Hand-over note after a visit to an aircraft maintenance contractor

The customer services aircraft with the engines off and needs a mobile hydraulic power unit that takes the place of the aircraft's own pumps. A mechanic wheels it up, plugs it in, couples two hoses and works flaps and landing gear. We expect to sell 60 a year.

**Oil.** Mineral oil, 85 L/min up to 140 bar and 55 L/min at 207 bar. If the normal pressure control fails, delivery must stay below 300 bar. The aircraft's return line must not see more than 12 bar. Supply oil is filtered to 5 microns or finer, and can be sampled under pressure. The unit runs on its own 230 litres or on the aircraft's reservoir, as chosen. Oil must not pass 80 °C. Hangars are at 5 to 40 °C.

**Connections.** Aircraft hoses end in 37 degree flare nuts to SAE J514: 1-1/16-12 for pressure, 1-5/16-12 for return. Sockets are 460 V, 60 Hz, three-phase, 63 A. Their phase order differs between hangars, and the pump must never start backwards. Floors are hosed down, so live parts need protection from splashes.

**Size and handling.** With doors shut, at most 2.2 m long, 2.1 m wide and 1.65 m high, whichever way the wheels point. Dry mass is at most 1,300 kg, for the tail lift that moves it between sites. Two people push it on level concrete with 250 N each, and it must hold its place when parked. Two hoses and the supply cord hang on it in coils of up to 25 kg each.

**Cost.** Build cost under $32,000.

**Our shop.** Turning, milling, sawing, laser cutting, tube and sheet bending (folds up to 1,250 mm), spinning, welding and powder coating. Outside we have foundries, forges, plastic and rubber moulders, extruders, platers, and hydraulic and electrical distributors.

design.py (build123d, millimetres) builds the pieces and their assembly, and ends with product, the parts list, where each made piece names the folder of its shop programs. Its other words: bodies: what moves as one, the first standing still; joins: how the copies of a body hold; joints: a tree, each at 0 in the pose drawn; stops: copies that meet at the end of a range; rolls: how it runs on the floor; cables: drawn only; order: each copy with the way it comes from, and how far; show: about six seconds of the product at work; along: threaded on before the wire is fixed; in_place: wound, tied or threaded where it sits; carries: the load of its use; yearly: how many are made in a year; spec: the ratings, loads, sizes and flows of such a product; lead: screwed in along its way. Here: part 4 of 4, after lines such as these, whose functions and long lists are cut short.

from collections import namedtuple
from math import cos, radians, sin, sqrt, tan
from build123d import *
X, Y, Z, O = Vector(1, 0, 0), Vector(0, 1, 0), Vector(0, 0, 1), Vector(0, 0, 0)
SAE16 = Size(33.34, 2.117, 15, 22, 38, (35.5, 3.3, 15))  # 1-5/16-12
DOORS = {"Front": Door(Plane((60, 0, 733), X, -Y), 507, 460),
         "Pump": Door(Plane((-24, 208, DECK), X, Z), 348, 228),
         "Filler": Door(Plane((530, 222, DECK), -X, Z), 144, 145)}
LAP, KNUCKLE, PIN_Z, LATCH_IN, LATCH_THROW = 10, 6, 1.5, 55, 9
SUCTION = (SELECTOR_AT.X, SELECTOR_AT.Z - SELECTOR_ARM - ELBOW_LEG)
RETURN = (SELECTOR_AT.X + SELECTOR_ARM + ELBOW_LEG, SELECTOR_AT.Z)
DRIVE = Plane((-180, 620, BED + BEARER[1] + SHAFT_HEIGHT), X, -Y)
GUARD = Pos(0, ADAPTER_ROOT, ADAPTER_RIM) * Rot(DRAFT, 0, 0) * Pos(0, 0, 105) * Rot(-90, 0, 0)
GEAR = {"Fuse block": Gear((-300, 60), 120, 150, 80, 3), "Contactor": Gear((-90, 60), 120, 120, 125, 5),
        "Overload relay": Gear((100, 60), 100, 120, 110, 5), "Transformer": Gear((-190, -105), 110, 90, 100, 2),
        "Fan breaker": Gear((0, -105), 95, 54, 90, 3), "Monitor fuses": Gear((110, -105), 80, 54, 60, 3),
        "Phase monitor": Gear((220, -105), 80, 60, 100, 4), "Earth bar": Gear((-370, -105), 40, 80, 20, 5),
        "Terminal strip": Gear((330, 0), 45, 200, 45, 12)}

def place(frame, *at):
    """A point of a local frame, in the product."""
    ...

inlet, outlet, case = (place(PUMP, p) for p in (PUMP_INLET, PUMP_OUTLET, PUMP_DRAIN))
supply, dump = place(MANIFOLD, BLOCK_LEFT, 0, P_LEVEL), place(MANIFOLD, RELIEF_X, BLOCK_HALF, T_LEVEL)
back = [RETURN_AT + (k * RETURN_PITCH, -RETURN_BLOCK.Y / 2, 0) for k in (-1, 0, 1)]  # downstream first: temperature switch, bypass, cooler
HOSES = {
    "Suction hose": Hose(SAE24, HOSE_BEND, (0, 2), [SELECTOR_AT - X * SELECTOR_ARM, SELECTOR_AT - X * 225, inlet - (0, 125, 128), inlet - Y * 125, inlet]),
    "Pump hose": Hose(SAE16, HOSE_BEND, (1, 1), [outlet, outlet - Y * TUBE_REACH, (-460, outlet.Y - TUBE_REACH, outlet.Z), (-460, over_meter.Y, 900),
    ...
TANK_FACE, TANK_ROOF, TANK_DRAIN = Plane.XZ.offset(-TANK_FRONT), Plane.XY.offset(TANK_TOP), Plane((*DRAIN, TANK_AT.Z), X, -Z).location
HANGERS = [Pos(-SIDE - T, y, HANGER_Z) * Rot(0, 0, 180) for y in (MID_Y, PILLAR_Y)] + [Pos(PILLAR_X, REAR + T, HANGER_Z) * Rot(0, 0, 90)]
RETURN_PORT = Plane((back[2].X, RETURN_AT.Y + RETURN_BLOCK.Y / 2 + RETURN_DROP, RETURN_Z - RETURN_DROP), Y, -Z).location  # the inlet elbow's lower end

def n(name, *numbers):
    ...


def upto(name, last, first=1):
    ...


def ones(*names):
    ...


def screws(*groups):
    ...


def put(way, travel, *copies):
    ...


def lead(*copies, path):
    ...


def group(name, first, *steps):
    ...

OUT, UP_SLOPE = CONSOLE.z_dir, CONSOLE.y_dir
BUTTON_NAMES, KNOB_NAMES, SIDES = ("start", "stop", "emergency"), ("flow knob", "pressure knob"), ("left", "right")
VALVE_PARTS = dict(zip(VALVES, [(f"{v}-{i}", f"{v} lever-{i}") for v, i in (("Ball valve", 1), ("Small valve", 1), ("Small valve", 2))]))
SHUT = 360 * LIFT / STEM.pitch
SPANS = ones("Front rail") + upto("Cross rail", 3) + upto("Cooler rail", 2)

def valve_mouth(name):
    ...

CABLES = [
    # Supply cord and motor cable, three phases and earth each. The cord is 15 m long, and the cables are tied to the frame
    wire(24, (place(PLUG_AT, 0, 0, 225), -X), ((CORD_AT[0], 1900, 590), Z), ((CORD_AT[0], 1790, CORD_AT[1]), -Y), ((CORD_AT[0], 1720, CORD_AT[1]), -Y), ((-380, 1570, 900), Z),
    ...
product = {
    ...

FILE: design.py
    "carries": [{"on": ones("Step"), "newtons": 1000}, *({"on": [c], "newtons": 300} for c in upto("Hanger", 3))],
    "cables": CABLES,

    "spec": {
        "size": [None, 1980, 1499], "volts": 460, "watts": 30000, "mates": [["Outlet connector-1", "1-1/16-12"], ["Return connector-1", "1-5/16-12"]],
        "loads": [{"joint": "drive", "newton_metres": 160}, {"in": "Pressure manifold-1", "bar": 259}, {"in": "Outlet block-1", "bar": 259},
                  {"in": "Return manifold-1", "bar": 10.3}, {"joint": "bypass", "newton_metres": 10}, {"joint": "selector", "newtons": 250},
                  {"on": "Handle-1", "newtons": 500, "way": -Y}, {"on": "Cross handle-1", "newtons": 250, "way": -OUT}],
        "work": [{"drive": "bypass", "by": "hand", "out": "bypass", "travel": SHUT}],
        "flows": [
            {"of": "hydraulic oil", "bar": 241, "in": outlet - Y * 5, "out": valve_mouth("outlet valve"),
             "open": {"bypass": SHUT}, "shut": {"bypass": SHUT, "outlet valve": -90}, "bore": 19},
            {"of": "hydraulic oil", "bar": 241, "in": outlet - Y * 5, "out": dump + UP_SLOPE * 5, "open": {"bypass": 0}, "shut": {"bypass": SHUT}},
            {"of": "hydraulic oil", "bar": 10.3, "in": place(RETURN_PORT, 0, 0, -SAE16.length - 2), "out": place(TANK_FACE, *RETURN, 5),
             "open": {"selector": 0}, "bore": 19},
            {"of": "hydraulic oil", "bar": 1, "in": place(TANK_FACE, *SUCTION, 5), "out": inlet - Y * 5, "open": {"selector": 0}, "bore": 32},
        ],
    },
    "order": [
        # Frame. Each weldment is coated as soon as it is welded, the frame before its rivet nuts go in
        {"put": ones("Side rail")}, put(-X, 50, SPANS), put(-X, 50, "Side rail-2"), put(-Z, 50, upto("Swivel pad", 2), upto("Rigid pad", 2)),
        put(Z, 50, upto("Motor rail", 2), upto("Front post", 2), upto("Mid post", 2), upto("Rear post", 2), "Step-1"),
        # The box stands on its lower rail, and the upper one is laid on it and welded there
        group("box", ones("Box"), put(-Y, 30, "Box end-1"), put(Y, 30, "Box end-2"), group("rim", ones("Box rim"), put(X, 20, upto("Standoff", 10))), put(-X, 30, "@rim")),
        put(Z, 600, upto("Deck rail", 2), n("Waist rail", 1, 3)), put(-X, 200, "@box"), put(Z, 300, "Waist rail-2", "Console rail-1"), put(Z, 300, upto("Shelf rail", 2), "Head rail-1"),
        group("shelf", ones("Shelf"), put(-X, 20, n("Clinch nut", 9, 10))), group("console box", ones("Console box"), put(X, 30, "Console box end-1"), put(-X, 30, "Console box end-2")),
        group("console", ones("Console"), put(-OUT, 20, upto("Clinch nut", 8)), put(-OUT, 50, "@console box")),
        put(Z, 300, "@shelf"), put(Z, 300, upto("Roof rail", 2)), put(Z, 100, "Shelf rail-3"), put(OUT, 100, upto("Rafter", 2)), put(OUT, 200, "@console"),
        put(Z, 30, upto("Rivet nut", 10)), put(-X, 30, upto("Rivet nut", 14, 11)), put(Y, 30, n("Rivet nut", 15, 16)),
        # Casters
        put(-Z, 100, upto("Swivel plate", 2), upto("Swivel fork", 2), upto("Brake pedal", 2), upto("Front wheel", 2), upto("Rigid fork", 2), upto("Rear wheel", 2)),
        put(-Z, 280, upto("Swivel bolt", 8), upto("Rigid bolt", 8)),
        # Tank
        group("tank", ones("Tank body"), put(-Y, 50, upto("Large boss", 2), upto("Small boss", 2)), put(Z, 650, "Diffuser-1"), put(-Z, 50, upto("Tank foot", 2)),
              put(X, 50, "Tank side-1"), put(-X, 50, "Tank side-2"), put(-Z, 50, "Small boss-3"),
              group("top", ones("Tank top"), put(-Z, 50, upto("Clamp keeper", 4)), put(Z, 50, upto("Medium boss", 2), "Large boss-3"), put(X, 420, upto("Clamp bar", 2))),
              put(Z, 50, "@top"),
              put(Z, 50, upto("Lid gasket", 2)), put(Z, 50, upto("Tank lid", 2)), put(Z, 50, upto("Lid washer", 2)), put(Z, 80, upto("Lid bolt", 2), "Filler plug-1"),
              put(-Y, 100, "Sight gauge-1", upto("Large connector", 2)),
              group("selector", ones("Selector", "Selector rotor"), put(-Z, 50, "Tank elbow-1"), put(X, 50, "Tank elbow-2")), put(-Y, 100, "@selector")),
        lead("@tank", path=[Z * 15, -Y * 1100]), put(Z, 1100, upto("Foot bolt", 4)), lead("Breather-1", path=[Z * 16, Y * 250, Z * 400]),
        put(-Z, 120, *VALVE_PARTS["drain valve"]), put(-Z, 60, "Small connector-2"), put(-Z, 60, "Flare cap-2"),
        # Drive
        group("drive", ones("Motor", "Motor shaft"), put(-Y, 100, "Motor hub-1"), put(X, 60, "Set screw-1"), put(-Y, 50, "Spider-1"), put(-Y, 250, "Adapter-1"),
              put(-Y, 250, upto("Face bolt", 4)), group("pump", ones("Pump", "Pump shaft") + upto("Pump knob", 2), put(Y, 100, "Pump hub-1"), put(X, 60, "Set screw-2")),
              put(-Y, 120, "@pump"), put(-Y, 60, upto("Pump bolt", 2)), put(Z, 50, "Guard-1", "Power gland-4"), put(Plane(DRIVE * GUARD).z_dir, 50, screws("guard"))),
        put(-Y, 1300, "@drive"), lead(*n("Motor bolt", 1, 3), path=[-Z * 51, -Y * 80]), lead(*n("Motor bolt", 2, 4), path=[-Z * 51, Y * 80]),
        lead(*n("Motor nut", 1, 2), path=[Z * 23, -X * 100]), lead(*n("Motor nut", 3, 4), path=[Z * 23, X * 75]),
        lead("Cooler-1", path=[Z * 5, X * 400]), put(Z, 1100, "Foot bolt-5"), lead("Foot bolt-6", path=[Z * 100, -Y * 50, Z * 1000]),
        # Pressure manifold, behind the console
        group("manifold", ones("Pressure manifold"), put(-OUT, 120, "Relief cartridge-1"), put(X, 50, "Gallery plug-1"),
              put(UP_SLOPE, 50, "Gauge tap-1", "Check valve-1"), put(UP_SLOPE, 100, "Flowmeter-1", "Flow pointer-1")),
        lead("@manifold", path=[-OUT * 20, Y * 400, Z * 500]), put(OUT, 50, screws("manifold")),
        put(OUT, 120, "Bypass bonnet-1", "Bypass stem-1"),
        *(put(OUT, 50, c) for c in ones("Cross handle", "Handle washer", "Stem screw")),
        # Filter bay
        put(Z, 150, "Bay wall-1"), put(X, 50, screws("bay")), put(Z, 600, ones("Pressure filter", "Return filter", "Pole light")), put(Y, 150, "Large connector-3"),
        group("return", ones("Return manifold"), put(-X, 50, "Filter elbow-1"), put(X, 50, "Inlet elbow-2"), put(-Y, 80, "Temperature switch-1", "Return relief-1")),
        put(Y, 300, "@return"), lead(*upto("Shelf screw", 10), "Ring nut-11", path=[-Z * 600, Y * 600]),
        # Hoses are led through the frame, and their swivel nuts screw onto port adapters, which are drawn as part of them
        *({"put": ones(name), "in_place": "threaded"} for name in HOSES), put(-Y, 60, "Thermometer bulb-1"),

        # Switchgear and instruments
        put(-X, 230, ones(*GEAR, "Earth lug")), put(OUT, 150, "Terminal strip-2"), put(-X, 230, upto("Small screw", 22, 4)), put(OUT, 150, n("Small screw", 23, 24)),
        put(X, 30, upto("Small nut", 22, 4)), put(-Y, 30, "Control gland-6"), put(Y, 30, "Control gland nut-6"),
        lead(*n("Small nut", 23, 24), path=[-OUT * 180, -Y * 800]), put(-OUT, 30, "Control gland-7"), put(OUT, 150, "Control gland nut-7"),
        put(X, 30, upto("Power gland", 2), upto("Control gland", 5)), put(-X, 230, upto("Power gland nut", 2), upto("Control gland nut", 5)),
        group("electric", ones("Electric plate"), *(put(-OUT, 30, c) for c in ("Earth stud-1", "Earth lug-2", "Small nut-25")), put(OUT, 20, "Emergency collar-1", upto("Legend plate", 2)),
              put(OUT, 80, upto("Lamp", 6), "Hour meter-1", [f"{name.title()} {part}-1" for name in BUTTON_NAMES for part in ("body", "button")]),
              put(-OUT, 80, upto("Ring nut", 9))),
        group("hydraulic", ones("Hydraulic plate"), put(OUT, 80, upto("Blanking plug", 2), ones("Pressure gauge", "Pressure pointer", "Thermometer", "Thermometer pointer",
                                                                                               "Gauge valve", "Gauge valve handle", "Test port")),
              put(OUT, 50, upto("Small screw", 3)), put(-OUT, 80, "Ring nut-10", "Bulkhead nut-1", upto("Small nut", 3))),
        put(OUT, 50, "Plate gasket-1"), put(OUT, 100, "@electric", "@hydraulic"), put(OUT, 50, screws("plates")),
        # Cabinet
        group("right", ones("Right panel"), put(-X, 50, "Grille-1"), put(X, 50, "Rating plate-1"), put(X, 50, upto("Rivet", 4))),
        put(X, 50, "@right"), put(X, 50, screws("right")), put(-X, 50, "Left panel-1"),
        group("cover", ones("Box cover"), *(put(X, 30, c) for c in ("Earth stud-2", "Earth lug-3", "Small nut-26", "Cover gasket-1"))), put(-X, 50, "@cover"), put(-X, 50, screws("left", "cover")),
        group("end", ones("End panel"), put(-Y, 20, upto("Clinch nut", 14, 11))), put(Y, 200, "@end"), put(Y, 50, screws("end"), "Power gland-3", "Filter hatch-1"),
        put(-Y, 30, "Power gland nut-3"), put(Y, 50, screws("hatch")),
        # The outlet and sample valves are screwed in on the bench. The outlet block is then bolted on, and the inlet elbow swings round clear of the panel.
        group("outlet", ones("Outlet block"), put(-X, 50, *VALVE_PARTS["outlet valve"]), put(-X, 50, "Outlet connector-1"), put(X, 50, "Restrictor-1"), put(X, 50, "Sample elbow-1"),
              put(-Z, 50, *VALVE_PARTS["sample valve"]), put(-Z, 50, "Small connector-1"), put(-Z, 50, "Flare cap-1")),
        put(Y, 50, "Flange O-ring-1"), put(Y, 50, "@outlet"), put(Y, 100, upto("Outlet bolt", 4)),
        group("inlet", ones("Inlet elbow"), put(-Z, 50, "Return connector-1")),

        put(Y, 25, "@inlet") | {"lead": SAE16.pitch, "at": back[2]},
        *(group(k + " door", ones(f"{k} door"), put(d.at.z_dir, 50, f"Latch housing-{i}", f"Latch slider-{i}")) for i, (k, d) in enumerate(DOORS.items(), 1)),
        group("front", ones("Front panel"), put(Z, 50, "Deck-1"), *(step for k, d in DOORS.items() for step in (
            lead(f"@{k} door", path=[d.at.x_dir * 7, d.at.z_dir * 50]), put(-d.at.z_dir, 50, ones(f"{k} hinge", f"{k} hinge leaf"))))),
        put(-Y, 400, "@front"), put(-Y, 50, screws("front"), "Selector lever-1"), put(-Y, 50, "Lever washer-1"), put(-Y, 50, "Lever screw-1"),
        put(Z, 200, "Roof-1", upto("Handle", 2)), put(Z, 50, screws("deck"), upto("Handle screw", 4)), put(X, 50, screws("right laps")), put(-X, 50, screws("left laps")),
        *(step for i, h in enumerate(HANGERS, 1) for step in (
            group(f"hanger {i}", n("Hanger leg", i), put(Z, 50, f"Hanger-{i}")), put(Plane(h).x_dir, 50, f"@hanger {i}"),
            put(Plane(h).x_dir, 100, n("Hanger screw", 2 * i - 1, 2 * i)))),
        put(Z, 100, "Mains plug-1"),
    ],
    "show": [
        {"move": {"pump latch": LATCH_THROW, "front latch": LATCH_THROW}, "seconds": 0.3},
        {"move": {"pump door": 110, "front door": 100, "outlet valve": -90}, "seconds": 1},
        {"move": {"start": 4}, "seconds": 0.3}, {"light": True, "move": {"start": 0, "drive": 720, "flow": 58}, "seconds": 0.8, "steady": True},
        {"move": {"drive": 2880, "bypass": SHUT, "pointer": 157, "flow": 0}, "seconds": 2.4, "steady": True},
        {"move": {"drive": 3960, "pressure knob": -180, "pointer": 135, "temperature": 30}, "seconds": 1.2, "steady": True},
    ],
}
